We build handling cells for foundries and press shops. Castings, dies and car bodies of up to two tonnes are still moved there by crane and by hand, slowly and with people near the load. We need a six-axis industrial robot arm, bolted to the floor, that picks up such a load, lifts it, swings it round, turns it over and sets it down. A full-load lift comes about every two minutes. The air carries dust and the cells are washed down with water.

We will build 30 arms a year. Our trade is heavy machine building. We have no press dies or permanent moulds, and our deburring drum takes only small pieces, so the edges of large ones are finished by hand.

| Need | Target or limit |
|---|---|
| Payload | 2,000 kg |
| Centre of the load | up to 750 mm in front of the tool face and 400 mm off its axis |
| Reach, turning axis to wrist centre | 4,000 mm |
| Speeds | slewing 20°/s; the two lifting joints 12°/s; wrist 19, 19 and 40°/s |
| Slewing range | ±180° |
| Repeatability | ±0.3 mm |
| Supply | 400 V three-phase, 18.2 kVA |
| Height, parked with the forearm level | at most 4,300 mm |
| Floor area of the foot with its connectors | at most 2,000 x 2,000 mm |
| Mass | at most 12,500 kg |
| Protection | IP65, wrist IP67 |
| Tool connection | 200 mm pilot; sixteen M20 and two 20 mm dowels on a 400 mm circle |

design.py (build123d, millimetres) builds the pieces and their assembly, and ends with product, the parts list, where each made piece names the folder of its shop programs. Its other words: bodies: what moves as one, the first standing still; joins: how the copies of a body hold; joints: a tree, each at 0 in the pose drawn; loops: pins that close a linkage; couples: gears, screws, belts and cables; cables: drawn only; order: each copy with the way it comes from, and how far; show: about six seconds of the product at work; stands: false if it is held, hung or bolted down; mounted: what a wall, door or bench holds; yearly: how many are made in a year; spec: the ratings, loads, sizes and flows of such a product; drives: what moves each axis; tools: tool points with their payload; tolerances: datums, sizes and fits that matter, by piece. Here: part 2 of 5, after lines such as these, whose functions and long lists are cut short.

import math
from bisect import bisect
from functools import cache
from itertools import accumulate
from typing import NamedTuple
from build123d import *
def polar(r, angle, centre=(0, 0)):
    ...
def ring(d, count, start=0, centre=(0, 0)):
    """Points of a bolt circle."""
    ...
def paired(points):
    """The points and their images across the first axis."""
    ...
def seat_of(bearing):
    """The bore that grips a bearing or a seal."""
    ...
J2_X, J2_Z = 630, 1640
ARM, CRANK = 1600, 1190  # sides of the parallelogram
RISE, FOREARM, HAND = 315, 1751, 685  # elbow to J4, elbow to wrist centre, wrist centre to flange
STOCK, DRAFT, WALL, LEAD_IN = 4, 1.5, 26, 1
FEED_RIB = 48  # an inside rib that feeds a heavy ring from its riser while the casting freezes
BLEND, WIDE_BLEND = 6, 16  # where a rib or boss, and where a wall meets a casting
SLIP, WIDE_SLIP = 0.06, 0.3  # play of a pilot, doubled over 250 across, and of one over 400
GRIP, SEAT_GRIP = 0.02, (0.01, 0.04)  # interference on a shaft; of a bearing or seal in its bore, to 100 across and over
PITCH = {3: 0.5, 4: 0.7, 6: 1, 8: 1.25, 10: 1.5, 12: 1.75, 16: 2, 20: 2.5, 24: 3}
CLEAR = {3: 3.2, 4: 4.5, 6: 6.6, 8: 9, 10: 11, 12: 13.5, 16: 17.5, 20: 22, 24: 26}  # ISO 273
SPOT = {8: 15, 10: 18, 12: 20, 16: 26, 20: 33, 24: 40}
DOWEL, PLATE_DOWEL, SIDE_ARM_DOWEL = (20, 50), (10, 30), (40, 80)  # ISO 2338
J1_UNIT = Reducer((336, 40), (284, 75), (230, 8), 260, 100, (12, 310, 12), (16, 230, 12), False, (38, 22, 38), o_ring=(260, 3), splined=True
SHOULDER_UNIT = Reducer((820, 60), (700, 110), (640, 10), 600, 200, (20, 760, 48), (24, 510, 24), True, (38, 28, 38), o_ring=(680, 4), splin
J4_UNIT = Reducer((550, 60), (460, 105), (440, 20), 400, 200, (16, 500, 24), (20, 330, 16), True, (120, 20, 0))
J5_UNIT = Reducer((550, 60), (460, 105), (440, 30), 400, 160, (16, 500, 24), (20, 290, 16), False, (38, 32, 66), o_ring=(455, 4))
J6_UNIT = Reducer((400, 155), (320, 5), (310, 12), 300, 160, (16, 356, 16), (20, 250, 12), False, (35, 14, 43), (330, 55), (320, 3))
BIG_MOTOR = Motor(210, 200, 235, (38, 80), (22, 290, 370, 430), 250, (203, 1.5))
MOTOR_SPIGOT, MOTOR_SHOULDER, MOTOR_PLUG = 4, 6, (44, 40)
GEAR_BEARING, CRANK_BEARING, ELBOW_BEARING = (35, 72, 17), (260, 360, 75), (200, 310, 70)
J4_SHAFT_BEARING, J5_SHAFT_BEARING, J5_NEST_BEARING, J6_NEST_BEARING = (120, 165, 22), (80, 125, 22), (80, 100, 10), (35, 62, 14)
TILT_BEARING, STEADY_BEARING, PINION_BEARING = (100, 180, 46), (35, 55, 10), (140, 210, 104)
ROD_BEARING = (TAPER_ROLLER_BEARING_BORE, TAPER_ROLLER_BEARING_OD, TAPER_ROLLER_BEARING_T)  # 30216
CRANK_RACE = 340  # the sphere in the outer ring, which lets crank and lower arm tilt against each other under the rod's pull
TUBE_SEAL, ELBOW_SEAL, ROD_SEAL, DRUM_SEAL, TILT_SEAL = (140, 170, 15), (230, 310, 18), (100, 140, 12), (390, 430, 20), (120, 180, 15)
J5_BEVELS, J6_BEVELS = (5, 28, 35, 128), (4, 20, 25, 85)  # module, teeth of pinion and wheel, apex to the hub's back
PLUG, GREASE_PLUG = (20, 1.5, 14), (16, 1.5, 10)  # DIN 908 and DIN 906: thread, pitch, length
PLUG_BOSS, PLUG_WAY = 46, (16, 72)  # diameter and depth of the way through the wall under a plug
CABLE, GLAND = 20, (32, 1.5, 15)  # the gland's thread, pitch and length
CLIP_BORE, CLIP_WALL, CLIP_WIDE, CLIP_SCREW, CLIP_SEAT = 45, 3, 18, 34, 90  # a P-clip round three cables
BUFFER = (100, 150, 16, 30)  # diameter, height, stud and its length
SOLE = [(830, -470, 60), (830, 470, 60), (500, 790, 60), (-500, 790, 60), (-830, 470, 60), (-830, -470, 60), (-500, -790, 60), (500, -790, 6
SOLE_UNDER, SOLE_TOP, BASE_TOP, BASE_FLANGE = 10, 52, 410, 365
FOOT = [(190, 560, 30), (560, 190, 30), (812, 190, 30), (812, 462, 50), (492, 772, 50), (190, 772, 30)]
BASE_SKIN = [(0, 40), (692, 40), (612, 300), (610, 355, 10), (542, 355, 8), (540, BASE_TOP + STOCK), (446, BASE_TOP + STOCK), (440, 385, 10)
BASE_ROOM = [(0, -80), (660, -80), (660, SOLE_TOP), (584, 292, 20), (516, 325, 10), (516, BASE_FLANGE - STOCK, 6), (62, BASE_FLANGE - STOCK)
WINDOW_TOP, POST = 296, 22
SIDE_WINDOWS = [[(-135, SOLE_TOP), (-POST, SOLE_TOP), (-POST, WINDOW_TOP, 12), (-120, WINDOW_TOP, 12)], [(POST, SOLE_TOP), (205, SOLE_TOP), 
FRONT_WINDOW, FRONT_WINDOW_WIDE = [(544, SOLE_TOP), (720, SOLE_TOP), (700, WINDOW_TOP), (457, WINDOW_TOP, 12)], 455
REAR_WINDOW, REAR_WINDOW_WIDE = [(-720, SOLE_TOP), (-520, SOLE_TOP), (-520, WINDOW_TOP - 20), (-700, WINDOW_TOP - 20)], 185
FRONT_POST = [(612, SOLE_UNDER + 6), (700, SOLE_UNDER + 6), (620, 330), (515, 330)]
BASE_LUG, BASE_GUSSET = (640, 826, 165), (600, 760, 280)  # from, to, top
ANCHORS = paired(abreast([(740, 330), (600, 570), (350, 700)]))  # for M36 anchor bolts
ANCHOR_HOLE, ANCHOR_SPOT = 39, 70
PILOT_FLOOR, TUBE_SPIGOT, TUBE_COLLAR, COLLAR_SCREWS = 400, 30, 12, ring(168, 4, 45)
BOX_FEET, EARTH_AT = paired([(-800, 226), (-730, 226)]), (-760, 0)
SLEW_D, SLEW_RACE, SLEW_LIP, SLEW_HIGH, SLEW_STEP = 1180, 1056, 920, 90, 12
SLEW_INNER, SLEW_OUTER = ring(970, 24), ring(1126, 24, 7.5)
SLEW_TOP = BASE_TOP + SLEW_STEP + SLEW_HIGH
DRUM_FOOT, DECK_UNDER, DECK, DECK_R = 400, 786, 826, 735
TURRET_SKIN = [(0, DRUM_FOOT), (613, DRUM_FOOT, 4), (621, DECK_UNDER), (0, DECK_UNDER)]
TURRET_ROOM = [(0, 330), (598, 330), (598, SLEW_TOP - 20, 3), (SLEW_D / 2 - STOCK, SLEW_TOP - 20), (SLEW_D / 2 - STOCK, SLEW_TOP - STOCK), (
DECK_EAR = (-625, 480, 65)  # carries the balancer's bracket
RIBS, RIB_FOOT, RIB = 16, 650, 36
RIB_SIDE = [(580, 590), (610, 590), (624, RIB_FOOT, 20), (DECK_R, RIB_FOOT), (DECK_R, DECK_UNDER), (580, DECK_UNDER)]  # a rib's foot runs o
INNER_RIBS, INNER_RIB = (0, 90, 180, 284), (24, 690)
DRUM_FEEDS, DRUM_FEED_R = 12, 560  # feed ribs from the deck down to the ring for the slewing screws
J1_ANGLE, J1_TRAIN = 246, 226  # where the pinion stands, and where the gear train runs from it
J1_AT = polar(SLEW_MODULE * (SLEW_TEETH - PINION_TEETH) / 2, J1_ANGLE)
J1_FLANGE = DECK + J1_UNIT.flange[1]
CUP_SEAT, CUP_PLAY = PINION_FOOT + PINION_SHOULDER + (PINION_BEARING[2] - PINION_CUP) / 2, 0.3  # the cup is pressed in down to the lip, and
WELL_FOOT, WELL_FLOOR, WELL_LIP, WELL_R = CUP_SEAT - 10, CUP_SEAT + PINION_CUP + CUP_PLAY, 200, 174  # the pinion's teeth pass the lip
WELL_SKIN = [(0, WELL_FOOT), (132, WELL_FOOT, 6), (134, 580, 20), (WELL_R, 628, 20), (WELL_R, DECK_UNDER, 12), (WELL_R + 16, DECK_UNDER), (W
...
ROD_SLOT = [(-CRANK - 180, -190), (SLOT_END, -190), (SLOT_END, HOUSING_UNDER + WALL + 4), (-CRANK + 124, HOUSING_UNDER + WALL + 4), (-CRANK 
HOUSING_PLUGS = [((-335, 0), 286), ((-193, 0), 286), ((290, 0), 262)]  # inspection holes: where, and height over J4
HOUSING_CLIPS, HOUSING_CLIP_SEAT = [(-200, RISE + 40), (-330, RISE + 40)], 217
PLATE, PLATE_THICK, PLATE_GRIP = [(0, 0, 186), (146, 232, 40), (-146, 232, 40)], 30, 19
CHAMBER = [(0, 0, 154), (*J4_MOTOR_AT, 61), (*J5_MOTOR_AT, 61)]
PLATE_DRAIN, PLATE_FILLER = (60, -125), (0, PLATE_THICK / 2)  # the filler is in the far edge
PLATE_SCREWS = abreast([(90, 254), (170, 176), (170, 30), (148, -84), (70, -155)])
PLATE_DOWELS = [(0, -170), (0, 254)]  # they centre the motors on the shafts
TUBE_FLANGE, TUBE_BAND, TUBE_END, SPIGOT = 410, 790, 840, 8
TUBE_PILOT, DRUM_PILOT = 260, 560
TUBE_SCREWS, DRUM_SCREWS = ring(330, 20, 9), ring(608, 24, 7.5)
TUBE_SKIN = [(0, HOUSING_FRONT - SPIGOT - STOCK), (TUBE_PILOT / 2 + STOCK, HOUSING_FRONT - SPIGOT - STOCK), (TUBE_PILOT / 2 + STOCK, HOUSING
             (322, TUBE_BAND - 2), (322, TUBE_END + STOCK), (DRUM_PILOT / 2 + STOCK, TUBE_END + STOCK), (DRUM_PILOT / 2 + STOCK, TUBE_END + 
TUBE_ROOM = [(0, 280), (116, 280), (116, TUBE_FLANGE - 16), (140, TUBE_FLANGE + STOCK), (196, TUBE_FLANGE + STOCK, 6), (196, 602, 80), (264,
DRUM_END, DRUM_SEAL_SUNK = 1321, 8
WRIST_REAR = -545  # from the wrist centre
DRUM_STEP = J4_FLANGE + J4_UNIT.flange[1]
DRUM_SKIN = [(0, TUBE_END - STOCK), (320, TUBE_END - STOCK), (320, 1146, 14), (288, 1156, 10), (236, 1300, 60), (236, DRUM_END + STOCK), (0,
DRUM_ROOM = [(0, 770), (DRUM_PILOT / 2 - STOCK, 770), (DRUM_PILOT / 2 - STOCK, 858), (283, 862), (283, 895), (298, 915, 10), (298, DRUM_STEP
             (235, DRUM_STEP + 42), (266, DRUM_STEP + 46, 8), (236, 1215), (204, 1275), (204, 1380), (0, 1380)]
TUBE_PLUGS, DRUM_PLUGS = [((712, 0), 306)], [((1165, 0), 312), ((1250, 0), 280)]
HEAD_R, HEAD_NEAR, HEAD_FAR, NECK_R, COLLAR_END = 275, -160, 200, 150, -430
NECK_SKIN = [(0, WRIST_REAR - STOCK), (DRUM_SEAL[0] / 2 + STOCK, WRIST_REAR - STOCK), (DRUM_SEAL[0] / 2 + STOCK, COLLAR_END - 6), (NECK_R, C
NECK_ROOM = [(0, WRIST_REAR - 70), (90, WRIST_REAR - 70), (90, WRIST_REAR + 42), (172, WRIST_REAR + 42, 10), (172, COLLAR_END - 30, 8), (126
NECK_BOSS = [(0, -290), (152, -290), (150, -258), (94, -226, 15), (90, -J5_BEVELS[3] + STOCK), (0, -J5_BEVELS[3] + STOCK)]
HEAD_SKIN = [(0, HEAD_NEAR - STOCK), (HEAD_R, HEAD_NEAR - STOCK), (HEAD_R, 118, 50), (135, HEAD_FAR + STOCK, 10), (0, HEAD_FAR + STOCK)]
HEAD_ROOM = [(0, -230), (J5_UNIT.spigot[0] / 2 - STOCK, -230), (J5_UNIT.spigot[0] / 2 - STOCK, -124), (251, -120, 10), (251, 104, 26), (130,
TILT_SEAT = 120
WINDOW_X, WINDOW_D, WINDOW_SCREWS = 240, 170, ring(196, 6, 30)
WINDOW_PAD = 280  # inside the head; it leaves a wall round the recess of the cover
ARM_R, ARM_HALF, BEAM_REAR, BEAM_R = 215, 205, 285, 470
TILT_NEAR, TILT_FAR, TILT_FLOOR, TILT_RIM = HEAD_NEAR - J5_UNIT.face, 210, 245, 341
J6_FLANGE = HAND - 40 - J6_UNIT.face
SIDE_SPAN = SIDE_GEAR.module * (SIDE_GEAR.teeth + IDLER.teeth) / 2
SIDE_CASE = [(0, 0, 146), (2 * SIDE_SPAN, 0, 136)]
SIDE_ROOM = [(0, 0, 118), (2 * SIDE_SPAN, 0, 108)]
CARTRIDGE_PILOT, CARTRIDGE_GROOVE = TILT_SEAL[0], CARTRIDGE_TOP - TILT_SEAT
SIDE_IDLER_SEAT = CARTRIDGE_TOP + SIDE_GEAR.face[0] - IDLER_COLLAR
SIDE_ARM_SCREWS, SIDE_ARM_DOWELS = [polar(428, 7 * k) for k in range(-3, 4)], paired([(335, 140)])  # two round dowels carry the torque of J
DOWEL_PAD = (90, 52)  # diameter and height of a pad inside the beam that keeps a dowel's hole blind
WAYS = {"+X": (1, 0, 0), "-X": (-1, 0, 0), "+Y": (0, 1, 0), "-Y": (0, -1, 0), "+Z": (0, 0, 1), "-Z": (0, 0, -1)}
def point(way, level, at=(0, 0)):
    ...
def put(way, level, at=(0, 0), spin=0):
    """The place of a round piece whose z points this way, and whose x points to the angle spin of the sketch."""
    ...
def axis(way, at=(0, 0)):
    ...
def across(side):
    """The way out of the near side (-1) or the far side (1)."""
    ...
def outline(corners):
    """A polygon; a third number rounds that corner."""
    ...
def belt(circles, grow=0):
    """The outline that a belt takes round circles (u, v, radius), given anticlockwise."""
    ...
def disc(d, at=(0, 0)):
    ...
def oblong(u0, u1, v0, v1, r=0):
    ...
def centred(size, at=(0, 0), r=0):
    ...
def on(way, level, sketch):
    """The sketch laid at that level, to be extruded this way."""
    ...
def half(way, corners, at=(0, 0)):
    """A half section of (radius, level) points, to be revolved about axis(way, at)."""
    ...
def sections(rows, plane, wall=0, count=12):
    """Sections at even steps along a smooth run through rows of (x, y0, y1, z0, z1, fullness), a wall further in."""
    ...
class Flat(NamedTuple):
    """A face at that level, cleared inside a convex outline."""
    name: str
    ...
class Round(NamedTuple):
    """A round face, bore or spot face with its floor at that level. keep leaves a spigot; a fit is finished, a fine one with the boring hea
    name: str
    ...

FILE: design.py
class Holes(NamedTuple):
    """Holes from a face at that level: "drill", "ream", or "tap" with d the thread."""
    name: str
    way: str
    level: float
    points: list
    d: float
    depth: float
    kind: str = "drill"
    pitch: float = 0  # of a fine thread

    def shapes(self):
        shape = Solid.make_cylinder(self.d / 2, self.depth + 0.5, Plane.XY.offset(-self.depth))
        return [shape.moved(put(self.way, self.level, at)) for at in self.points]

    def threads(self):
        ends = [(point(self.way, self.level, at), Vector(WAYS[self.way]) * self.depth) for at in self.points]
        return [{"male": False, "d": self.d, "pitch": PITCH[self.d], "from": list(mouth), "to": list(mouth - depth)} for mouth, depth in ends]


def spigot_d(pilot):
    return pilot - (WIDE_SLIP if pilot > 400 else 2 * SLIP if pilot > 250 else SLIP)


def bore(name, way, mouth, d, depth, points=((0, 0),), fine=False):
    """A fitting bore from its mouth inward."""
    return Round(name, way, mouth - depth * (1 if way[0] == "+" else -1), d, depth, points, fit=True, fine=fine)


def tapped(name, way, level, points, thread, depth):
    return Holes(name, way, level, points, thread, depth, "tap")


def cleared(name, way, level, points, thread, depth):
    return Holes(name, way, level, points, CLEAR[thread], depth)


def circle_of(screws, start=0, centre=(0, 0)):
    """The points of a reducer's screw circle, half a step off its axes."""
    return ring(screws[1], screws[2], start + 180 / screws[2], centre)


def plug_cuts(plugs, above=0):
    return [cut for at, top in plugs for cut in (Round("plug seat", "+Z", above + top, PLUG_BOSS + 6, 12, [at]), Holes("plug thread", "+Z", above + top, [at], PLUG[0], 18, "tap", PLUG[1]),
                                                 Holes("plug way", "+Z", above + top, [at], *PLUG_WAY))]


def grease_holes(way, level, points, depth):
    return Holes("grease holes", way, level, points, GREASE_PLUG[0], depth, "tap", GREASE_PLUG[1])


def gland_holes(way, level, points, depth):
    return Holes("gland threads", way, level, points, GLAND[0], depth, "tap", GLAND[1])


def clip_cuts(way, level, clips, spin):
    """Seats and threads of P-clips, whose screws lie toward the angle spin."""
    return [Round("clip seats", way, level, CLIP_SEAT, 10, [polar(12, spin, at) for at in clips]), tapped("clip screws", way, level, [polar(CLIP_SCREW, spin, at) for at in clips], 8, 12)]


def machine(cuts):
    """Takes the features off the piece that is being built."""
    for cut in cuts:
        add(cut.shapes(), mode=Mode.SUBTRACT, clean=False)


# ---- Castings: each has its outer form with machining stock, its sand core with prints, and its machined features.
def casting(form, core, cuts):
    with BuildPart() as part:
        add(form)
        if core:
            add(core, mode=Mode.SUBTRACT)
        machine(cuts)
    return part.part


def feet(grow=0):
    """The four machined feet under the sole."""
    return [outline([(sx * (u + math.copysign(grow, u - 400)), sy * (v + math.copysign(grow, v - 400)), r) for u, v, r in FOOT]) for sx in (1, -1) for sy in (1, -1)]


@cache
def base_form():
    with BuildPart() as base:
        extrude(on("+Z", SOLE_UNDER, outline(SOLE)), SOLE_TOP - SOLE_UNDER, taper=2 * DRAFT)
        fillet(base.edges().group_by(Axis.Z)[-1], 8)
        extrude([on("-Z", SOLE_UNDER, foot) for foot in feet()], SOLE_UNDER + STOCK, taper=10)
        revolve(half("Z", BASE_SKIN), Axis.Z)
        fillet(base.edges(Select.NEW), WIDE_BLEND)
        start, end, top = BASE_LUG
        extrude(on("+Z", SOLE_TOP - 10, oblong(start, end, -POST + 1, POST - 1, 10)), top - SOLE_TOP + 10, taper=DRAFT)
        fillet(base.edges(Select.NEW), BLEND / 2)
        start, end, top = BASE_GUSSET
        for angle in (45, 135, 225, 315):
            loft([on("+Z", z, oblong(start, reach, -wide, wide, 5)).rotate(Axis.Z, angle) for z, reach, wide in ((SOLE_TOP - 10, end, 13), (top, start + 14, 8))])
            fillet(base.edges(Select.NEW), BLEND / 2)
    return base.part


@cache
def base_core():
    with BuildPart() as core:
        revolve(half("Z", BASE_ROOM), Axis.Z)
        extrude(on("+Y", -POST, outline(FRONT_POST)), 2 * POST, mode=Mode.SUBTRACT)
        for side in (1, -1):
            extrude([on(across(side), side * 500, outline(window)) for window in SIDE_WINDOWS], 240)
            extrude(on(across(side), side * POST, outline(FRONT_WINDOW)), FRONT_WINDOW_WIDE - POST)
            extrude(on(across(side), side * POST, outline(REAR_WINDOW)), REAR_WINDOW_WIDE - POST)
    return core.part


def base_cuts():
    return [*(Flat("foot", "-Z", 0, foot) for foot in feet(8)),
            Round("seat of the slewing screws", "-Z", BASE_FLANGE, 1012, keep=928),
            Round("top face", "+Z", BASE_TOP, 1092),
            bore("pilot of the slewing ring", "+Z", BASE_TOP, SLEW_LIP, BASE_TOP - PILOT_FLOOR),
            bore("seat of the cable tube", "+Z", PILOT_FLOOR, TUBE_SEAL[0], TUBE_SPIGOT + 2),
            Round("anchor spot faces", "+Z", SOLE_TOP - 2, ANCHOR_SPOT, 3, ANCHORS),
            Holes("anchor holes", "+Z", SOLE_TOP - 2, ANCHORS, ANCHOR_HOLE, SOLE_TOP),
            cleared("slewing screws", "+Z", BASE_TOP, SLEW_INNER, 20, BASE_TOP - BASE_FLANGE + 1),
            tapped("screws of the cable tube", "+Z", PILOT_FLOOR, COLLAR_SCREWS, 8, 16),
            tapped("box screws", "+Z", SOLE_TOP, BOX_FEET, 10, 20),
            tapped("earth screw", "+Z", SOLE_TOP, [EARTH_AT], 8, 14)]


def make_base():
    return casting(base_form(), base_core(), base_cuts())


def deck(grow=0):
    return belt([(0, 0, DECK_R), DECK_EAR], grow)


@cache
def turret_form():
    with BuildPart() as rib:
        extrude(on("-Z", DECK_UNDER, oblong(590, DECK_R - 3, -RIB / 2, RIB / 2, 14)), DECK_UNDER - RIB_SIDE[0][1], taper=DRAFT)
        extrude(on("+Y", -RIB, outline(RIB_SIDE)), 2 * RIB, mode=Mode.INTERSECT)
    with BuildPart() as turret:
        extrude(on("+Z", DECK_UNDER, deck()), DECK + STOCK - DECK_UNDER, taper=DRAFT)
        chamfer(turret.edges().group_by(Axis.Z)[-1], 16)
        revolve(half("Z", TURRET_SKIN), Axis.Z)
        fillet(turret.edges().filter_by(lambda e: e.geom_type == GeomType.CIRCLE and abs(e.radius - TURRET_SKIN[2][0]) < 0.1), WIDE_BLEND)
        add([rib.part.rotate(Axis.Z, 360 * k / RIBS) for k in range(RIBS)])
        fillet(turret.edges(Select.NEW), BLEND / 3)
        extrude(on("-Z", DECK_UNDER, oblong(DECK_R - 30, DECK_R + 16, -14, 14, 8)), 62, taper=2 * DRAFT)  # zero mark of J1
    return turret.part


@cache
def turret_core():
    with BuildPart() as core:
        revolve(half("Z", TURRET_ROOM), Axis.Z)
        thick, foot = INNER_RIB
        rib = on("+Z", foot, oblong(110, 610, -thick / 2, thick / 2))
        extrude([rib.rotate(Axis.Z, angle) for angle in INNER_RIBS], DECK - foot, mode=Mode.SUBTRACT)
        feed = on("+Z", SLEW_TOP + 20, oblong(DRUM_FEED_R, 610, -FEED_RIB / 2, FEED_RIB / 2))
        extrude([feed.rotate(Axis.Z, 360 * k / DRUM_FEEDS) for k in range(DRUM_FEEDS)], DECK - SLEW_TOP, mode=Mode.SUBTRACT)
        revolve(half("Z", WELL_SKIN, J1_AT), axis("Z", J1_AT), mode=Mode.SUBTRACT)
        revolve(half("Z", WELL_ROOM, J1_AT), axis("Z", J1_AT))
        extrude(on("+Z", DECK_UNDER - 10, disc(J1_UNIT.body[0] - 2 * STOCK, J1_AT)), 114)
    return core.part


def turret_cuts():
    through = DECK - DECK_UNDER + 1
    return [bore("seat of the slewing ring", "-Z", SLEW_TOP - 20, SLEW_D, 20),
            Flat("deck", "+Z", DECK, deck(-9)),
            bore("pilot of the J1 reducer", "+Z", DECK, J1_UNIT.body[0], through, [J1_AT]),
            Round("floor of the well", "+Z", WELL_FLOOR, RETAINER_RECESS, points=[J1_AT]),
            bore("seat of the pinion's bearing", "+Z", WELL_FLOOR, seat_of(PINION_BEARING), WELL_FLOOR - CUP_SEAT, [J1_AT]),
            Round("lip of the well", "+Z", WELL_FOOT - STOCK, WELL_LIP, CUP_SEAT - WELL_FOOT + STOCK + 1, [J1_AT]),
            bore("seat of the tube's seal", "+Z", DECK, seat_of(TUBE_SEAL), TUBE_SEAL[2] + 1),
            tapped("slewing screws", "-Z", SLEW_TOP, SLEW_OUTER, 20, 36),
            tapped("reducer screws", "+Z", DECK, circle_of(J1_UNIT.case_screws, J1_TRAIN, J1_AT), 12, 28),
            tapped("retainer screws", "+Z", WELL_FLOOR, around(RETAINER_SCREWS, J1_AT), 8, 18),
            tapped("cheek and bracket screws", "+Z", DECK, paired(CHEEK_SCREWS + CHEEK_OUTER_SCREWS) + BRACKET_SCREWS, 24, through),
            tapped("clip screw", "+Z", DECK, [polar(CLIP_SCREW, 90, DECK_CLIP)], 8, 12),
            grease_holes("+Z", DECK, [DECK_PLUG], through),
            tapped("buffer studs", "+Z", DECK, BUFFERS, BUFFER[2], through),
            Holes("cheek dowels", "+Z", DECK, paired(CHEEK_DOWELS), DOWEL[0], DOWEL[1] / 2, "ream")]


def make_turret():
    return casting(turret_form(), turret_core(), turret_cuts())


@cache
def gear_case_form():
    with BuildPart() as case:
        extrude(on("-Z", CASE_RIM + STOCK, belt(CASE_ENDS)), CASE_RIM + STOCK - J1_FLANGE - 5, taper=DRAFT)
        fillet(case.edges().group_by(Axis.Z)[0], 12)
        extrude(on("-Z", CASE_FLOOR, disc(J1_UNIT.flange[0] + 8)), CASE_FLOOR - J1_FLANGE + STOCK, taper=DRAFT)
        extrude(on("-Z", CASE_FLOOR, disc(56, (J1_IDLER_X, 0))), IDLER_BOSS, taper=4 * DRAFT)
    return case.part


@cache
def gear_case_core():
    with BuildPart() as core:
        for way, far in (("+Z", 40), ("-Z", CASE_RIM - CASE_FLOOR)):
            extrude(on(way, CASE_RIM + STOCK, belt(CASE_ENDS, -CASE_WALL)), far, taper=DRAFT)
        extrude(on("+Z", J1_FLANGE - 40, disc(J1_UNIT.spigot[0] - 2 * STOCK)), 100)
    return core.part


def gear_case_cuts():
    return [Round("seat on the reducer", "-Z", J1_FLANGE, J1_UNIT.flange[0] + 14, 24),
            bore("pilot on the reducer", "-Z", J1_FLANGE, J1_UNIT.spigot[0], CASE_FLOOR + STOCK + 1 - J1_FLANGE),
            Flat("rim", "+Z", CASE_RIM, belt(CASE_ENDS, 4)),
            Round("seat of the screws", "+Z", CASE_FLOOR, J1_UNIT.case_screws[1] + 22, keep=J1_UNIT.case_screws[1] - 44),
            Round("seat of the idler pin", "+Z", CASE_FLOOR, 56, points=[(J1_IDLER_X, 0)]),
            Round("room for the pinion's screw", "+Z", CASE_FLOOR - 2, 56, 7, [(J1_MOTOR_X, 0)]),
            bore("pilot of the idler pin", "+Z", CASE_FLOOR, 30, IDLER_SPIGOT + 1, [(J1_IDLER_X, 0)]),
            cleared("reducer screws", "+Z", CASE_FLOOR, circle_of(J1_UNIT.case_screws), 12, CASE_FLOOR - J1_FLANGE + 1),
            tapped("idler screw", "+Z", CASE_FLOOR - IDLER_SPIGOT - 1, [(J1_IDLER_X, 0)], 12, 24),
            tapped("lid screws", "+Z", CASE_RIM, LID_SCREWS, 10, 20)]


def make_gear_case():
    return casting(gear_case_form(), gear_case_core(), gear_case_cuts())


@cache
def motor_pedestal_form():
    with BuildPart() as lid:
        extrude(on("+Z", CASE_RIM - STOCK, belt(CASE_ENDS)), LID_TOP - CASE_RIM + STOCK, taper=2 * DRAFT)
        fillet(lid.edges().group_by(Axis.Z)[-1], 4)
        revolve(half("Z", PEDESTAL, (J1_MOTOR_X, 0)), axis("Z", (J1_MOTOR_X, 0)))
        fillet(lid.edges(Select.NEW), BLEND)
        square, under = PEDESTAL_FLANGE
        extrude(on("+Z", under, centred((square, square), (J1_MOTOR_X, 0), 36)), J1_MOTOR_Z + STOCK - under, taper=DRAFT)
    return lid.part


@cache
def motor_pedestal_core():
    with BuildPart() as core:
        extrude(on("+Z", CASE_RIM - 50, disc(PEDESTAL_BORE, (J1_MOTOR_X, 0))), J1_MOTOR_Z - CASE_RIM + 100)
    return core.part


def motor_screws(motor, at=(0, 0)):
    return ring(motor.circle, 4, 45, at)


def motor_pedestal_cuts():
    at = (J1_MOTOR_X, 0)
    return [Flat("joint face", "-Z", CASE_RIM, belt(CASE_ENDS, 4)),
            Flat("motor face", "+Z", J1_MOTOR_Z, centred((PEDESTAL_FLANGE[0] + 8,) * 2, at, 36)),
            bore("motor pilot", "+Z", J1_MOTOR_Z, BIG_MOTOR.pilot, MOTOR_SPIGOT + 2, [at]),
            Round("spot faces", "+Z", LID_TOP - 2, SPOT[10], 3, LID_SCREWS),
            cleared("lid screws", "+Z", LID_TOP - 2, LID_SCREWS, 10, LID_TOP - CASE_RIM),
            grease_holes("+Z", LID_TOP, LID_PLUGS, LID_TOP - CASE_RIM + 1),
            tapped("motor screws", "+Z", J1_MOTOR_Z, motor_screws(BIG_MOTOR, at), 12, 22)]


def make_motor_pedestal():
    return casting(motor_pedestal_form(), motor_pedestal_core(), motor_pedestal_cuts())


def about_j1(radii):
    return half("Z", [(0, radii[0][1]), *radii, (0, radii[-1][1])])


@cache
def cheek_form(side):
    way, thick = across(side), CHEEK_OUT - CHEEK_IN
    with BuildPart() as foot:
        extrude(on("+X", CHEEK_REAR, outline([(side * c[0], *c[1:]) for c in CHEEK_FOOT])), 900)
        extrude(on(way, 0, outline(CHEEK_SIDE)), 800, mode=Mode.INTERSECT)
    with BuildPart() as head:
        extrude(on(way, side * CHEEK_IN, disc(2 * CHEEK_R + 8, (J2_X, J2_Z))), thick + 2, taper=DRAFT)
        fillet(head.edges().group_by(Axis.Y)[-1 if side > 0 else 0], 20)
    with BuildPart() as cheek:
        extrude(on(way, side * CHEEK_IN, outline(CHEEK_SIDE)), thick, taper=1)
        fillet(cheek.edges().group_by(Axis.Y)[-1 if side > 0 else 0].filter_by(lambda e: e.center().X < 300 and e.center().Z > DECK + 50), 12)
        add(foot.part)
        revolve(about_j1(CHEEK_BOWL), Axis.Z, mode=Mode.INTERSECT)
        add(head.part)
        extrude([on(way, side * CHEEK_IN, outline(lug)) for lug in CHEEK_LUGS], 40, taper=2 * DRAFT)
        extrude(on(across(-side), side * CHEEK_OUT, outline(CHEEK_POCKET)), POCKET_DEEP, taper=30, mode=Mode.SUBTRACT)
    return cheek.part


@cache
def cheek_core(side):
    way, centre, wide, pilot = across(side), (J2_X, J2_Z), SHOULDER_UNIT.flange[0] / 2 + 6, SHOULDER_UNIT.body[0] / 2 - STOCK
    with BuildPart() as well:
        extrude(on(way, side * CHEEK_OUT, oblong(CHEEK_ROOM[0][0], 400, CHEEK_SOLE, 935)), 100)
        extrude(on("+Z", CHEEK_SOLE, disc(2 * CHEEK_WELL_R)), 100, mode=Mode.INTERSECT)
    with BuildPart() as core:
        extrude(on(way, side * (CHEEK_TOE - 20), outline(CHEEK_ROOM)), CHEEK_OUT - 30 - CHEEK_TOE + 20)
        revolve(about_j1(CHEEK_BOWL_ROOM), Axis.Z, mode=Mode.INTERSECT)
        add(well.part)
        extrude(on(way, side * CHEEK_IN, disc(2 * CHEEK_R - 18, centre)), CHEEK_OUT - CHEEK_IN, mode=Mode.SUBTRACT)
        seat = [(0, CHEEK_IN - 40), (426, CHEEK_IN - 40), (426, UNIT_SEAT - 42, 10), (pilot, UNIT_SEAT - 42), (pilot, UNIT_SEAT + STOCK), (wide, UNIT_SEAT + STOCK, 3), (wide, CHEEK_OUT + 60), (0, CHEEK_OUT + 60)]
        revolve(half("Y", [(c[0], side * c[1], *c[2:]) for c in seat], centre), axis("Y", centre))
    return core.part


def cheek_cuts(side):
    way, centre = across(side), (J2_X, J2_Z)
    inner, outer, dowels = ([(x, side * y) for x, y in points] for points in (CHEEK_SCREWS, CHEEK_OUTER_SCREWS, CHEEK_DOWELS))
    return [Flat("datum", "+Z", J2_Z + CHEEK_R, centred((150, CHEEK_OUT - CHEEK_IN + 30), (J2_X, side * (CHEEK_IN + CHEEK_OUT) / 2), 12)),  # to stand on
            Flat("foot", "-Z", DECK, oblong(CHEEK_REAR - 12, 712, *sorted((side * (CHEEK_TOE - 12), side * 712)), 12)),
            Round("seat of the reducer", way, side * UNIT_SEAT, SHOULDER_UNIT.flange[0] + 4, points=[centre]),
            bore("pilot of the reducer", way, side * UNIT_SEAT, SHOULDER_UNIT.body[0], 43, [centre]),
            Round("gland seats", way, side * GLAND_SEAT, 52, 4, GLANDS),
            gland_holes(way, side * GLAND_SEAT, GLANDS, 29),
            Round("inner spot faces", "+Z", CHEEK_SOLE - 2, SPOT[24], 3, inner),
            Round("outer spot faces", "+Z", CHEEK_SOLE - 2, SPOT[24], 3, outer),
            cleared("foot screws", "-Z", DECK, inner + outer, 24, CHEEK_SOLE - DECK),
            Holes("dowels", "-Z", DECK, dowels, DOWEL[0], DOWEL[1] / 2 + 2, "ream"),
            tapped("reducer screws", way, side * UNIT_SEAT, circle_of(SHOULDER_UNIT.case_screws, 0, centre), 20, 43)]


def make_near_cheek():
    return casting(cheek_form(-1), cheek_core(-1), cheek_cuts(-1))


def make_far_cheek():
    return casting(cheek_form(1), cheek_core(1), cheek_cuts(1))


@cache
def shoulder_cover_form():
    with BuildPart() as cover:
        revolve(half("Z", COVER_SKIN), Axis.Z)
    return cover.part

@cache
def shoulder_cover_core():
    with BuildPart() as core:
        revolve(half("Z", COVER_ROOM), Axis.Z)
        extrude([on("+Z", 60, disc(BIG_MOTOR.pilot - 40, at)) for at in ring(2 * MOTOR_SPAN, 2)], 120)
    return core.part


def shoulder_cover_cuts():
    motors = ring(2 * MOTOR_SPAN, 2)
    return [Round("joint face", "-Z", 0, SHOULDER_UNIT.flange[0] + 12),
            bore("pilot on the reducer", "-Z", 0, SHOULDER_UNIT.spigot[0], SHOULDER_UNIT.spigot[1] + 2),
            Round("motor face", "+Z", COVER_HIGH, 680),
            Round("seat of the screws", "+Z", COVER_FLANGE, 808, keep=722),
            bore("motor pilots", "+Z", COVER_HIGH, BIG_MOTOR.pilot, MOTOR_SPIGOT + 2, motors),
            cleared("rim screws", "+Z", COVER_FLANGE, circle_of(SHOULDER_UNIT.case_screws), 20, COVER_FLANGE + 1),
            grease_holes("+Z", COVER_HIGH, COVER_PLUGS, 29),
            tapped("motor screws", "+Z", COVER_HIGH, [p for at in motors for p in motor_screws(BIG_MOTOR, at)], 12, 30)]


def make_shoulder_cover():
    return casting(shoulder_cover_form(), shoulder_cover_core(), shoulder_cover_cuts())


@cache
def balancer_bracket_form():
    parting = BRACKET_FAR - BRACKET_WALL
    with BuildPart() as bracket:
        extrude(on("+Y", parting, outline(BRACKET_REAR + BRACKET_WEB)), BRACKET_WALL - 2, taper=2 * DRAFT)
        extrude(on("-Y", parting, outline(BRACKET_REAR + BRACKET_EAR)), parting - BRACKET_NEAR - 2, taper=1)
        extrude(on("-Y", parting, oblong(-640, BRACKET_END, DECK - STOCK, BRACKET_SOLE)), parting - BRACKET_NEAR - 2)
        extrude(on("+Z", DECK - STOCK, oblong(-678, BRACKET_END - 4, BRACKET_NEAR + 2, BRACKET_FAR - 4)), 12)
        extrude(on("+Y", parting + 10, disc(150, TRUNNION)), BRACKET_WALL + STOCK - 10, taper=10)
        fillet(bracket.edges(Select.NEW), BLEND / 2)
        extrude(on("-Y", BRACKET_NEAR + BRACKET_WALL, outline(BRACKET_GUSSET)), GUSSET_THICK, taper=DRAFT)
        extrude(on("-Y", BRACKET_NEAR + 30, disc(150, TRUNNION)), 30 + STOCK, taper=10)
    return bracket.part


@cache
def balancer_bracket_core():
    with BuildPart() as core:
        extrude(on("+Y", BRACKET_NEAR + BRACKET_WALL, outline(BRACKET_ROOM)), BRACKET_FAR - BRACKET_NEAR - 2 * BRACKET_WALL)
        extrude(on("+Y", BRACKET_NEAR, oblong(*BRACKET_PLATE)), BRACKET_FAR - BRACKET_NEAR, mode=Mode.SUBTRACT)
        extrude(on("+Y", BRACKET_NEAR - 50, disc(PIN_D - 2 * STOCK, TRUNNION)), BRACKET_FAR - BRACKET_NEAR + 100)
    return core.part


def around(points, at):
    return [(at[0] + u, at[1] + v) for u, v in points]


def balancer_bracket_cuts():
    sides = (("-Y", BRACKET_NEAR), ("+Y", BRACKET_FAR))
    return [Flat("datum", "+Z", BRACKET_REAR[0][1] - STOCK, oblong(-770, -540, BRACKET_NEAR - 12, BRACKET_FAR + 12, 12)),
            Flat("foot", "-Z", DECK, oblong(-694, BRACKET_END + 12, BRACKET_NEAR - 12, BRACKET_FAR + 12, 12)),
            *(Round("pin face", way, level, 150, points=[TRUNNION]) for way, level in sides),
            *(bore("pin bore", way, level, PIN_D, BRACKET_WALL + 1, [TRUNNION]) for way, level in sides),
            Round("spot faces", "+Z", BRACKET_SOLE - 2, SPOT[24], 3, BRACKET_SCREWS),
            cleared("foot screws", "-Z", DECK, BRACKET_SCREWS, 24, BRACKET_SOLE - DECK),
            *(tapped("pin screws", way, level, around(PIN_SCREWS, TRUNNION), 10, 22) for way, level in sides)]


def make_balancer_bracket():
    return casting(balancer_bracket_form(), balancer_bracket_core(), balancer_bracket_cuts())


def arm_sections(wall=0):
    return sections([(z, -wide, wide, rear, front, full) for z, wide, rear, front, full in ARM_ROWS], Plane((0, 0, 0), (0, 0, 1), (1, 0, 0)), wall)


def both_sides(profile):
    """A half section on the far side, and its image on the near side."""
    return [[(c[0], side * c[1], *c[2:]) for c in profile] for side in (1, -1)]


@cache
def lower_arm_form():
    elbow = (0, ARM)
    with BuildPart() as arm:
        loft(arm_sections())
        hub = [(0, -HUB_NEAR - STOCK), (HUB_R, -HUB_NEAR - STOCK, 14), (HUB_R, HUB_FACE - 62, 20), (HUB_FLANGE_R, HUB_FACE - 42, 10), (HUB_FLANGE_R, HUB_FACE + STOCK), (0, HUB_FACE + STOCK)]
        revolve(half("Y", hub), Axis.Y)
        fillet(arm.edges(Select.NEW), BLEND)
        for boss in both_sides([(0, FORK_IN - 5), (BOSS_R, FORK_IN - 5), (BOSS_R, FORK_OUT + STOCK, 22), (0, FORK_OUT + STOCK)]):
            revolve(half("Y", boss, elbow), axis("Y", elbow))
            fillet(arm.edges(Select.NEW).filter_by(lambda e: abs(e.center().Y) > FORK_IN + 10), BLEND)
        lug = belt([(0, 0, 200), (*LUG, 72)])
        extrude(on("+Y", LUG_Y - STOCK, lug), LUG_THICK + STOCK)
        extrude(on("-Y", LUG_FAR, lug), LUG_THICK)
    return arm.part


@cache
def lower_arm_core():
    elbow, ear = (0, ARM), ELBOW_SEAL[0] / 2 - STOCK
    with BuildPart() as core:
        loft(arm_sections(WALL))
        extrude(on("-Y", HUB_SEAT + 2 * HUB_LIP, disc(HUB_BOSS_R + HUB_R - WALL)), HUB_NEAR, mode=Mode.SUBTRACT)
        extrude(on("+Y", -300, outline(CROTCH_WALL)), 600, mode=Mode.SUBTRACT)
        extrude(on("+Y", -300, disc(2 * BOSS_R - 2, elbow)), 600, mode=Mode.SUBTRACT)
        extrude(on("+Y", -FORK_IN, outline(CROTCH)), 2 * FORK_IN)
        for pocket in both_sides([(0, FORK_IN - 10), (214, FORK_IN - 10), (214, FORK_OUT - 28, 10), (152, FORK_OUT - 28, 10), (152, 210, 6), (ear, 210), (ear, FORK_OUT + 60), (0, FORK_OUT + 60)]):
            revolve(half("Y", pocket, elbow), axis("Y", elbow))
        feed = oblong(ear + 20, BOSS_R - 10, ARM - FEED_RIB / 2, ARM + FEED_RIB / 2)
        extrude([on(across(side), side * (FORK_OUT - 90), feed) for side in (1, -1)], 80, mode=Mode.SUBTRACT)
        seat, pilot = CRANK_BEARING[1] / 2 - STOCK, SHOULDER_UNIT.pilot / 2 - STOCK
        hub = [(0, -HUB_NEAR - 70), (seat, -HUB_NEAR - 70), (seat, HUB_SEAT - STOCK), (CRANK_RACE / 2, HUB_SEAT - STOCK), (CRANK_RACE / 2, HUB_SEAT + HUB_LIP), (HUB_BOSS_R, HUB_SEAT + HUB_LIP, 8), (HUB_BOSS_R + 4, -226, 8),
               (HUB_R - WALL, -226, 10), (HUB_R - WALL, HUB_FACE - HUB_PLATE, 12), (pilot, HUB_FACE - HUB_PLATE), (pilot, HUB_FACE + 70), (0, HUB_FACE + 70)]
        revolve(half("Y", hub), Axis.Y)
        extrude(on("-Z", -200, disc(ARM_INLET[1], ARM_INLET[0])), 140)
        extrude(on("+Y", 200, disc(ARM_OUTLET[1], ARM_OUTLET[0])), 120)
        extrude(on("+Y", LUG_Y - 50, disc(PIN_D - 2 * STOCK, LUG)), LUG_FAR - LUG_Y + 100)
    return core.part


def lower_arm_cuts():
    elbow = [(0, ARM)]
    return [Round("drive face", "+Y", HUB_FACE, 2 * HUB_FLANGE_R + 8),
            bore("pilot on the reducer", "+Y", HUB_FACE, SHOULDER_UNIT.pilot, 10),
            Round("hub face", "-Y", -HUB_NEAR, 2 * HUB_R - 4),
            bore("seat of the crank's bearing", "-Y", -HUB_NEAR, seat_of(CRANK_BEARING), CRANK_BEARING[2]),
            *(Round("boss face", across(side), side * FORK_OUT, 2 * BOSS_R - 10, points=elbow) for side in (1, -1)),
            *(bore("elbow bore", across(side), side * FORK_OUT, ELBOW_SEAL[0], FORK_OUT - 209, elbow) for side in (1, -1)),
            Round("lug face", "-Y", LUG_Y, 152, points=[LUG]),
            bore("lug bore", "-Y", LUG_Y, PIN_D, LUG_THICK + 1, [LUG]),
            bore("far lug's bore", "+Y", LUG_FAR, PIN_D, LUG_THICK + 1, [LUG]),
            Round("plate screw seats", "-Y", ARM_PAD, SPOT[12], 12, ARM_PAD_SCREWS),
            tapped("drive screws", "+Y", HUB_FACE, circle_of(SHOULDER_UNIT.output_screws), 24, 34),
            tapped("cap screws", "+Y", FORK_OUT, around(ELBOW_CAP_SCREWS, elbow[0]), 10, 22),
            tapped("pin screws", "-Y", LUG_Y, around(PIN_SCREWS, LUG), 10, 22),
            tapped("plate screws", "-Y", ARM_PAD, ARM_PAD_SCREWS, 12, 26),
            *clip_cuts("+Y", ARM_CLIP_SEAT, ARM_CLIPS, 180)]


def make_lower_arm():
    return casting(lower_arm_form(), lower_arm_core(), lower_arm_cuts())


def over_haunch(wall=0):
    """The room over the haunch's slope, seen from above."""
    return on("+Z", CRANK_UNDER, outline([(HAUNCH_START, -CRANK_IN - wall), (HAUNCH_START, 0), (HAUNCH_CREST, 0), (HAUNCH_CREST, -EAR_IN - wall)]))


@cache
def crank_form():
    pin, spigot = (-CRANK, 0), CRANK_BEARING[0] / 2 + STOCK
    with BuildPart() as crank:
        extrude(on("-Y", -CRANK_IN, outline(CRANK_SIDE)), HUB_FACE - CRANK_IN, taper=1)
        fillet(crank.edges().group_by(Axis.Y)[0].filter_by(lambda e: CRANK_END + 10 < e.center().X < CRANK_SIDE[0][0] - 10), 14)
        extrude(on("+Y", -CRANK_IN - STOCK, outline(HAUNCH)), CRANK_IN + STOCK - EAR_IN, taper=1)
        fillet(crank.edges(Select.NEW).filter_by(lambda e: e.center().Z > HAUNCH[1][1]), WIDE_BLEND)
        extrude(over_haunch(), CRANK_TOP - CRANK_UNDER, mode=Mode.SUBTRACT)
        extrude(on("+Y", -CRANK_IN, outline(CRANK_HEAD)), EAR_OUT - 2 + CRANK_IN)
        extrude(on("+Y", EAR_IN + 10, disc(170, pin)), EAR_OUT + STOCK - EAR_IN - 10, taper=10)
        extrude(on("-Y", -CRANK_IN, disc(2 * HUB_FLANGE_R + 8)), HUB_FACE + STOCK - CRANK_IN, taper=DRAFT)
        extrude(on("+X", CRANK_END - STOCK, oblong(-HUB_FACE + 8, EAR_OUT - 4, CRANK_UNDER + 8, CRANK_TOP - 8)), 12)
        revolve(half("Y", [(0, -CRANK_IN), (148, -CRANK_IN), (147, -HUB_NEAR + STOCK), (spigot + 1, -HUB_NEAR + STOCK), (spigot - 1, HUB_SEAT + STOCK), (0, HUB_SEAT + STOCK)]), Axis.Y)
    return crank.part


@cache
def crank_core():
    pin, web, ear = (-CRANK, 0), -HUB_FACE + CRANK_WALL, ROD_SEAL[0] / 2 - STOCK
    with BuildPart() as hollow:
        extrude(on("+Y", web, outline(CRANK_ROOM)), -96 - web)
        extrude(on("+Y", web, outline([(c[0] - 32, *c[1:]) for c in CRANK_HEAD[:3]] + [(-1440, 300), (-1440, -190)])), HUB_FACE, mode=Mode.INTERSECT)
    with BuildPart() as core:
        extrude(on("+Y", -CRANK_IN - CRANK_WALL, outline(HAUNCH_ROOM)), CRANK_IN - EAR_IN)
        extrude(over_haunch(CRANK_WALL), CRANK_TOP - CRANK_UNDER, mode=Mode.SUBTRACT)
        extrude(on("+Y", web, outline(CRANK_ROOM)), -CRANK_IN - CRANK_WALL - web)
        extrude([on("+Y", web, disc(CRANK_WINDOW, at)) for at in CRANK_WINDOWS], 30 - EAR_IN - web)
        extrude(on("+Y", -HUB_FACE, disc(2 * HUB_FLANGE_R)), HUB_FACE - CRANK_IN, mode=Mode.SUBTRACT)
        add(hollow.part)
        extrude(on("+Y", -HUB_FACE, disc(CRANK_WELL + 58, pin)), HUB_FACE, mode=Mode.SUBTRACT)
        revolve(half("Y", [(146, -CRANK_IN), (146, -HUB_FACE + 42, 10), (273, -HUB_FACE + 42, 10), (273, -CRANK_IN)]), Axis.Y)
        # the box's inner wall runs on over the rear half of the hub's pocket to the bearing's boss
        extrude(on("-Y", -CRANK_IN, oblong(-HUB_FLANGE_R, 0, -HUB_FLANGE_R, HUB_FLANGE_R)), CRANK_WALL, mode=Mode.SUBTRACT)
        pilot = SHOULDER_UNIT.pilot / 2 - STOCK
        revolve(half("Y", [(0, -HUB_FACE - 60), (pilot, -HUB_FACE - 60), (pilot, -HUB_FACE + 14), (112, -HUB_FACE + 30), (112, -280), (102, -260), (102, HUB_SEAT + 64), (0, HUB_SEAT + 64)]), Axis.Y)
        revolve(half("Y", [(0, -HUB_FACE - 60), (CRANK_WELL / 2, -HUB_FACE - 60), (CRANK_WELL / 2, -EAR_OUT, 8), (ear, -EAR_OUT), (ear, EAR_OUT + 60), (0, EAR_OUT + 60)], pin), axis("Y", pin))
        extrude(on("+Y", -EAR_IN, outline(CRANK_SLOT)), 2 * EAR_IN)
    return core.part


def slab_screws():
    return [(start + thick / 2, z) for start, thick in SLABS for z in SLAB_SCREWS]


def crank_cuts():
    pin, cap = [(-CRANK, 0)], -HUB_FACE + PIVOT_CAP.length
    return [Round("drive face", "-Y", -HUB_FACE, 2 * HUB_FLANGE_R + 8),
            bore("pilot on the reducer", "-Y", -HUB_FACE, SHOULDER_UNIT.pilot, 10),
            Round("seat of the cap", "-Y", cap, PIVOT_CAP.outside[0][0] + 14, PIVOT_CAP.length + 1, pin),
            bore("near pin bore", "-Y", -EAR_OUT, ROD_SEAL[0], EAR_OUT - EAR_IN + 1, pin),
            Round("spigot's end", "+Y", HUB_SEAT, CRANK_BEARING[0] + 16),
            Round("bearing spigot", "+Y", -HUB_NEAR, CRANK_BEARING[0] + 50, CRANK_BEARING[2], keep=CRANK_BEARING[0] - GRIP, fit=True),
            Round("ear face", "+Y", EAR_OUT, 170, points=pin),
            bore("far pin bore", "+Y", EAR_OUT, ROD_SEAL[0], EAR_OUT - EAR_IN + 1, pin),
            Flat("datum", "+X", HUB_FLANGE_R, oblong(-HUB_FACE - 12, -CRANK_IN + 12, -64, 64, 12)),  # to stand on
            Flat("seat of the counterweight", "-X", CRANK_END, oblong(-HUB_FACE - 12, EAR_OUT + 12, CRANK_UNDER - 12, CRANK_TOP + 12, 12)),
            tapped("drive screws", "-Y", -HUB_FACE, circle_of(SHOULDER_UNIT.output_screws), 24, 43),
            tapped("cap screws", "-Y", cap, around(CAP_SCREWS, pin[0]), 8, 18),
            tapped("sleeve screws", "+Y", EAR_OUT, around(SLEEVE_SCREWS, pin[0]), 8, 20),
            tapped("counterweight screws", "-X", CRANK_END, slab_screws(), 24, 44)]


def make_crank():
    return casting(crank_form(), crank_core(), crank_cuts())


@cache
def rod_form():
    with BuildPart() as rod:
        for way, side in (("+X", 1), ("-X", -1)):
            with BuildPart() as flank:
                extrude(on(way, 0, oblong(-ROD_HALF, ROD_HALF, 0, ARM)), ROD_DEEP, taper=DRAFT)
                fillet(flank.edges().filter_by(Axis.Z).group_by(Axis.X)[-1 if side > 0 else 0], 8)
                extrude(on(way, side * ROD_WEB, oblong(-24, 24, ROD_EYE_R + 4, ARM - ROD_EYE_R - 4, 20)), ROD_DEEP, taper=-2, mode=Mode.SUBTRACT)
        for z in (0, ARM):
            eye = [(0, -ROD_EYE_HALF - STOCK), (ROD_EYE_R, -ROD_EYE_HALF - STOCK, 12), (ROD_EYE_R, ROD_EYE_HALF + STOCK, 12), (0, ROD_EYE_HALF + STOCK)]
            revolve(half("Y", eye, (0, z)), axis("Y", (0, z)))
            fillet(rod.edges(Select.NEW), BLEND / 2)
    return rod.part


@cache
def rod_core():
    seat, shoulder = ROD_BEARING[1] / 2 - STOCK, ROD_EYE_HALF - ROD_SEAT + STOCK
    with BuildPart() as core:
        for z in (0, ARM):
            revolve(half("Y", [(0, -110), (seat, -110), (seat, -shoulder), (62, -shoulder), (62, shoulder), (seat, shoulder), (seat, 110), (0, 110)], (0, z)), axis("Y", (0, z)))
    return core.part


def rod_cuts():
    eyes = [(0, 0), (0, ARM)]
    return [cut for side in (1, -1) for cut in (Round("eye faces", across(side), side * ROD_EYE_HALF, 2 * ROD_EYE_R + 4, points=eyes), bore("bearing seats", across(side), side * ROD_EYE_HALF, seat_of(ROD_BEARING), ROD_SEAT, eyes))]


def make_rod():
    return casting(rod_form(), rod_core(), rod_cuts())


def housing_sections(wall=0):
    return sections([(x, RISE + under, RISE + over, -wide, wide, full) for x, wide, under, over, full in HOUSING_ROWS], Plane.XZ, wall, 10)


def flank_sections(wall=0):
    """The flanks lean in toward the underside and close in toward the rod."""
    return [on("+X", x, outline([(-low + wall, -140), (low - wall, -140), (high - wall + 0.1, FLANK_KNEE), (high - wall, 420), (-high + wall, 420), (-high + wall - 0.1, FLANK_KNEE)])) for x, low, high in FLANK_ROWS]


def on_j4(circles):
    return [(u, RISE + v, *rest) for u, v, *rest in circles]


@cache
def elbow_housing_form():
    pin = (-CRANK, 0)
    with BuildPart() as flank:
        for way in ("+Y", "-Y"):
            extrude(on(way, 0, outline(FLANK)), 230, taper=1)
        loft(flank_sections(), ruled=True, mode=Mode.INTERSECT)
    with BuildPart() as housing:
        loft(housing_sections())
        add(flank.part)
        for side in (1, -1):
            extrude(on(across(side), side * RELIEF_HALF, outline(RELIEF)), 120, taper=-3, mode=Mode.SUBTRACT)
            extrude(on(across(side), 0, disc(2 * ELBOW_HUB_R + 6)), ELBOW_HALF + STOCK, taper=DRAFT)
            extrude(on(across(side), side * (EAR_OUT - 10), disc(2 * TAIL_BOSS_R - 8, pin)), 10 + STOCK, taper=5)
        extrude(on("+X", HOUSING_REAR - STOCK, belt(on_j4(PLATE))), 36)
        for at, top in HOUSING_PLUGS:
            extrude(on("+Z", RISE + 200, disc(PLUG_BOSS, at)), top + STOCK - 200)
    return housing.part


@cache
def elbow_housing_core():
    pin, centre, seat, shoulder = (-CRANK, 0), (0, RISE), ELBOW_BEARING[1] / 2 - STOCK, ELBOW_HALF - ELBOW_SEAT + STOCK
    with BuildPart() as lower:
        extrude(on("+Y", -230, outline(FLANK_ROOM)), 460)
        extrude(on("+Y", -230, oblong(-CRANK + 100, HOUSING_REAR + STOCK, BAY_FLOOR, 410)), 460)
        loft(flank_sections(WALL), ruled=True, mode=Mode.INTERSECT)
        extrude(on("+X", SLOT_END, oblong(-230, 230, HOUSING_UNDER, BAY_FLOOR)), WALL, mode=Mode.SUBTRACT)
        extrude(on("+X", HOUSING_REAR - STOCK, belt(on_j4(PLATE))), 36, mode=Mode.SUBTRACT)
    with BuildPart() as core:
        loft(housing_sections(WALL - 2))
        for start, end in ((HOUSING_REAR - 10, HOUSING_REAR + 28), (BULKHEAD[0] - STOCK, BULKHEAD[1]), (HOUSING_FRONT - 44, HOUSING_FRONT + 10)):
            extrude(on("+X", start, disc(800, centre)), end - start, mode=Mode.SUBTRACT)
        add(lower.part)
        for side in (1, -1):
            extrude(on(across(side), side * (RELIEF_HALF - WALL + 2), outline(RELIEF_ROOM)), 140, mode=Mode.SUBTRACT)
        extrude(on("+Y", -200, disc(2 * ELBOW_HUB_R - 30)), 400, mode=Mode.SUBTRACT)
        extrude(on("+Y", -200, disc(2 * TAIL_BOSS_R, pin)), 400, mode=Mode.SUBTRACT)
        extrude(on("+Y", -EAR_IN, outline(ROD_SLOT)), 2 * EAR_IN)
        extrude(on("+Y", -EAR_OUT - 50, disc(ROD_SEAL[0] - 2 * STOCK, pin)), 2 * EAR_OUT + 100)
        hub = [(seat, ELBOW_HALF + 70), (seat, shoulder), (143, shoulder), (143, shoulder - 16), (154, shoulder - 26)]
        revolve(half("Y", [(0, ELBOW_HALF + 70), *hub, *[(r, -y) for r, y in hub[::-1]], (0, -ELBOW_HALF - 70)]), Axis.Y)
        extrude(on("+X", HOUSING_REAR - 60, belt(on_j4(CHAMBER))), BULKHEAD[0] - STOCK - HOUSING_REAR + 60)
        extrude(on("+X", BULKHEAD[0] - 10, disc(J4_SHAFT_BEARING[1] - 15, centre)), 60)
        extrude(on("+X", HOUSING_FRONT - 60, disc(TUBE_PILOT - 30, centre)), 130)
    return core.part


def elbow_housing_cuts():
    pin, centre = [(-CRANK, 0)], [(0, RISE)]
    return [*(cut for side in (1, -1) for cut in (Round("hub face", across(side), side * ELBOW_HALF, 2 * ELBOW_HUB_R + 8),
                                                   bore("seat of the elbow bearing", across(side), side * ELBOW_HALF, seat_of(ELBOW_BEARING), ELBOW_SEAT),
                                                   Round("ear face", across(side), side * EAR_OUT, 2 * TAIL_BOSS_R - 4, points=pin),
                                                   bore("pin bore", across(side), side * EAR_OUT, ROD_SEAL[0], EAR_OUT - EAR_IN + 1, pin))),
            *(Flat("datum", across(side), side * (EAR_IN - 1), centred((32, 130), (-CRANK - TAIL_BOSS_R - 16, 0), 12), EAR_OUT - EAR_IN + 1) for side in (1, -1)),  # to stand on
            Flat("face for the motor plate", "-X", HOUSING_REAR, belt(on_j4(PLATE), 2)),
            Round("bulkhead face", "-X", BULKHEAD[0], J4_SHAFT_BEARING[1] + 30, points=centre),
            bore("seat of the J4 shaft's bearing", "-X", BULKHEAD[0], seat_of(J4_SHAFT_BEARING), J4_SHAFT_BEARING[2], centre),
            Round("front face", "+X", HOUSING_FRONT, 470, points=centre),
            bore("pilot of the forearm", "+X", HOUSING_FRONT, TUBE_PILOT, SPIGOT + 2, centre),
            *plug_cuts(HOUSING_PLUGS, RISE),
            *clip_cuts("+Y", HOUSING_CLIP_SEAT, HOUSING_CLIPS, 270),
            Holes("way to the plate's filler", "+Y", HOUSING_CLIP_SEAT, [(HOUSING_REAR - PLATE_FILLER[1], RISE)], 22, WALL + 2),
            tapped("cap screws", "-Y", -EAR_OUT, around(CAP_SCREWS, pin[0]), 8, 18),
            tapped("sleeve screws", "+Y", EAR_OUT, around(SLEEVE_SCREWS, pin[0]), 8, 20),
            tapped("plate screws", "-X", HOUSING_REAR, on_j4(PLATE_SCREWS), 10, 19),
            Holes("plate dowels", "-X", HOUSING_REAR, on_j4(PLATE_DOWELS), PLATE_DOWEL[0], PLATE_DOWEL[1] / 2, "ream"),
            tapped("forearm screws", "+X", HOUSING_FRONT, on_j4(TUBE_SCREWS), 20, 45)]


def make_elbow_housing():
    return casting(elbow_housing_form(), elbow_housing_core(), elbow_housing_cuts())


def round_form(skin, plugs):
    with BuildPart() as form:
        revolve(half("X", skin), Axis.X)
        for at, top in plugs:
            extrude(on("+Z", 200, disc(PLUG_BOSS, at)), top + STOCK - 200)
    return form.part


def round_core(room):
    with BuildPart() as core:
        revolve(half("X", room), Axis.X)
    return core.part


def forearm_tube_cuts():
    return [Round("rear end", "-X", HOUSING_FRONT - SPIGOT, TUBE_PILOT + 16),
            Round("rear face and spigot", "-X", HOUSING_FRONT, 444, SPIGOT, keep=spigot_d(TUBE_PILOT), fit=True),
            Round("seats of the drum's screws", "-X", TUBE_BAND, SPOT[16], 3, DRUM_SCREWS),
            Round("front end", "+X", TUBE_END + SPIGOT, 652),
            Round("front face and spigot", "+X", TUBE_END, 652, SPIGOT, keep=spigot_d(DRUM_PILOT), fit=True),
            Round("seat of the rear screws", "+X", TUBE_FLANGE, 368),
            *plug_cuts(TUBE_PLUGS),
            cleared("rear screws", "-X", HOUSING_FRONT, TUBE_SCREWS, 20, TUBE_FLANGE - HOUSING_FRONT + 1),
            cleared("drum screws", "+X", TUBE_END, DRUM_SCREWS, 16, TUBE_END - TUBE_BAND + 1)]


def make_forearm_tube():
    return casting(round_form(TUBE_SKIN, TUBE_PLUGS), round_core(TUBE_ROOM), forearm_tube_cuts())


def forearm_drum_cuts():
    return [Round("rear face", "-X", TUBE_END, 648),
            bore("pilot on the tube", "-X", TUBE_END, DRUM_PILOT, 23),
            Round("seat of the reducer", "-X", DRUM_STEP, J4_UNIT.flange[0] + 6),
            bore("pilot of the reducer", "-X", DRUM_STEP, J4_UNIT.body[0], 22),
            Round("nose", "+X", DRUM_END, 480),
            bore("seat of the seal", "+X", DRUM_END, seat_of(DRUM_SEAL), DRUM_SEAL[2] + DRUM_SEAL_SUNK),
            *plug_cuts(DRUM_PLUGS),
            tapped("tube screws", "-X", TUBE_END, DRUM_SCREWS, 16, 34),
            tapped("reducer screws", "-X", DRUM_STEP, circle_of(J4_UNIT.case_screws), 16, 34)]


def make_forearm_drum():
    return casting(round_form(DRUM_SKIN, DRUM_PLUGS), round_core(DRUM_ROOM), forearm_drum_cuts())


@cache
def wrist_body_form():
    with BuildPart() as body:
        revolve(half("Y", HEAD_SKIN), Axis.Y)
        revolve(half("X", NECK_SKIN), Axis.X)
        fillet(body.edges(Select.NEW), BLEND)
    return body.part

@cache
def wrist_body_core():
    with BuildPart() as core:
        revolve(half("Y", HEAD_ROOM), Axis.Y)
        revolve(half("X", NECK_BOSS), Axis.X, mode=Mode.SUBTRACT)
        extrude(on("+X", WINDOW_X - 22, disc(WINDOW_PAD)), 80, mode=Mode.SUBTRACT)
        revolve(half("X", NECK_ROOM), Axis.X)
        window = [(0, 150), (WINDOW_D / 2 - STOCK, 150), (WINDOW_D / 2 - STOCK, WINDOW_X + STOCK), (116, WINDOW_X + STOCK, 2), (120, HEAD_R + 60), (0, HEAD_R + 60)]
        revolve(half("X", window), Axis.X)
    return core.part


def wrist_body_cuts():
    collar = COLLAR_END - WRIST_REAR
    return [Round("rear face", "-X", WRIST_REAR, DRUM_SEAL[0] + 16),
            Round("seal track", "-X", COLLAR_END - 2, DRUM_SEAL[0] + 46, collar - 2, keep=DRUM_SEAL[0], fit=True),
            bore("pilot on the J4 reducer", "-X", WRIST_REAR, J4_UNIT.pilot, 10),
            Round("face for the J5 reducer", "-Y", HEAD_NEAR, 2 * HEAD_R + 8),
            bore("pilot of the J5 reducer", "-Y", HEAD_NEAR, J5_UNIT.spigot[0], J5_UNIT.spigot[1] + 2),
            Round("far face", "+Y", HEAD_FAR, 300),
            bore("seat of the tilt bearing", "+Y", HEAD_FAR, seat_of(TILT_BEARING), HEAD_FAR - TILT_SEAT),
            Round("window face", "+X", WINDOW_X, 226),
            bore("window", "+X", WINDOW_X, WINDOW_D, 24),
            Round("boss face", "+X", -J5_BEVELS[3], 134),
            bore("seat of the J5 shaft's bearing", "+X", -J5_BEVELS[3], seat_of(J5_SHAFT_BEARING), J5_SHAFT_BEARING[2]),
            tapped("J4 screws", "-X", WRIST_REAR, circle_of(J4_UNIT.output_screws), 20, 43),
            tapped("J5 screws", "-Y", HEAD_NEAR, circle_of(J5_UNIT.case_screws), 16, 34),
            tapped("window screws", "+X", WINDOW_X, WINDOW_SCREWS, 8, 14)]


def make_wrist_body():
    return casting(wrist_body_form(), wrist_body_core(), wrist_body_cuts())


def arced(rear, half_high, radius, r):
    """An outline from a straight rear edge to an arc about J5, with rounded corners."""
    with BuildSketch() as sketch:
        add(oblong(rear, radius + 10, -half_high, half_high))
        Circle(radius, mode=Mode.INTERSECT)
        fillet(sketch.vertices(), r)
    return sketch.face()


def fork_arm(radius):
    """An arm of the tilting housing: round about J5, straight, and ending in an arc about J5."""
    with BuildSketch() as sketch:
        add(belt([(0, 0, ARM_R), (radius, 0, ARM_HALF - 2)]))
        Circle(radius, mode=Mode.INTERSECT)
        fillet([v for v in sketch.vertices() if v.X > 100 and abs(v.Y) > 100], 20)
    return sketch.face()


@cache
def tilting_housing_form():
    with BuildPart() as housing:
        extrude(on("+Y", TILT_FAR, fork_arm(BEAM_R + 6)), TILT_FLOOR + STOCK - TILT_FAR, taper=2 * DRAFT)
        fillet(housing.edges().group_by(Axis.Y)[-1], 10)
        extrude(on("-Y", TILT_FAR, arced(BEAM_REAR, ARM_HALF, BEAM_R + 6, 22)), TILT_FAR - TILT_NEAR + STOCK, taper=1)
        extrude(on("+Y", TILT_FAR, belt(SIDE_CASE, 3)), TILT_RIM + STOCK - TILT_FAR, taper=DRAFT)
        extrude(on("-Y", TILT_RIM + STOCK, belt(SIDE_ROOM)), TILT_RIM - TILT_FLOOR, taper=DRAFT, mode=Mode.SUBTRACT)
        extrude(on("+Y", TILT_FLOOR, disc(54, (SIDE_SPAN, 0))), SIDE_IDLER_SEAT + STOCK - TILT_FLOOR, taper=2 * DRAFT)
        extrude(on("+X", 380, disc(J6_UNIT.flange[0] - 2)), J6_FLANGE + STOCK - 380)
        fillet(housing.edges(Select.NEW), BLEND / 2)
    return housing.part


@cache
def tilting_housing_core():
    with BuildPart() as core:
        extrude(on("-Y", TILT_FAR, arced(BEAM_REAR + 26, ARM_HALF - 29, 442, 10)), TILT_FAR - TILT_NEAR - 40)
        extrude([on("+Y", TILT_NEAR, disc(DOWEL_PAD[0], at)) for at in SIDE_ARM_DOWELS], DOWEL_PAD[1], mode=Mode.SUBTRACT)
        extrude(on("+X", 380, disc(J6_UNIT.spigot[0] - 2 * STOCK)), 160)
        extrude([on("+Y", TILT_FAR - 40, disc(CARTRIDGE_PILOT - 2 * STOCK, (x, 0))) for x in (0, 2 * SIDE_SPAN)], 120)
    return core.part
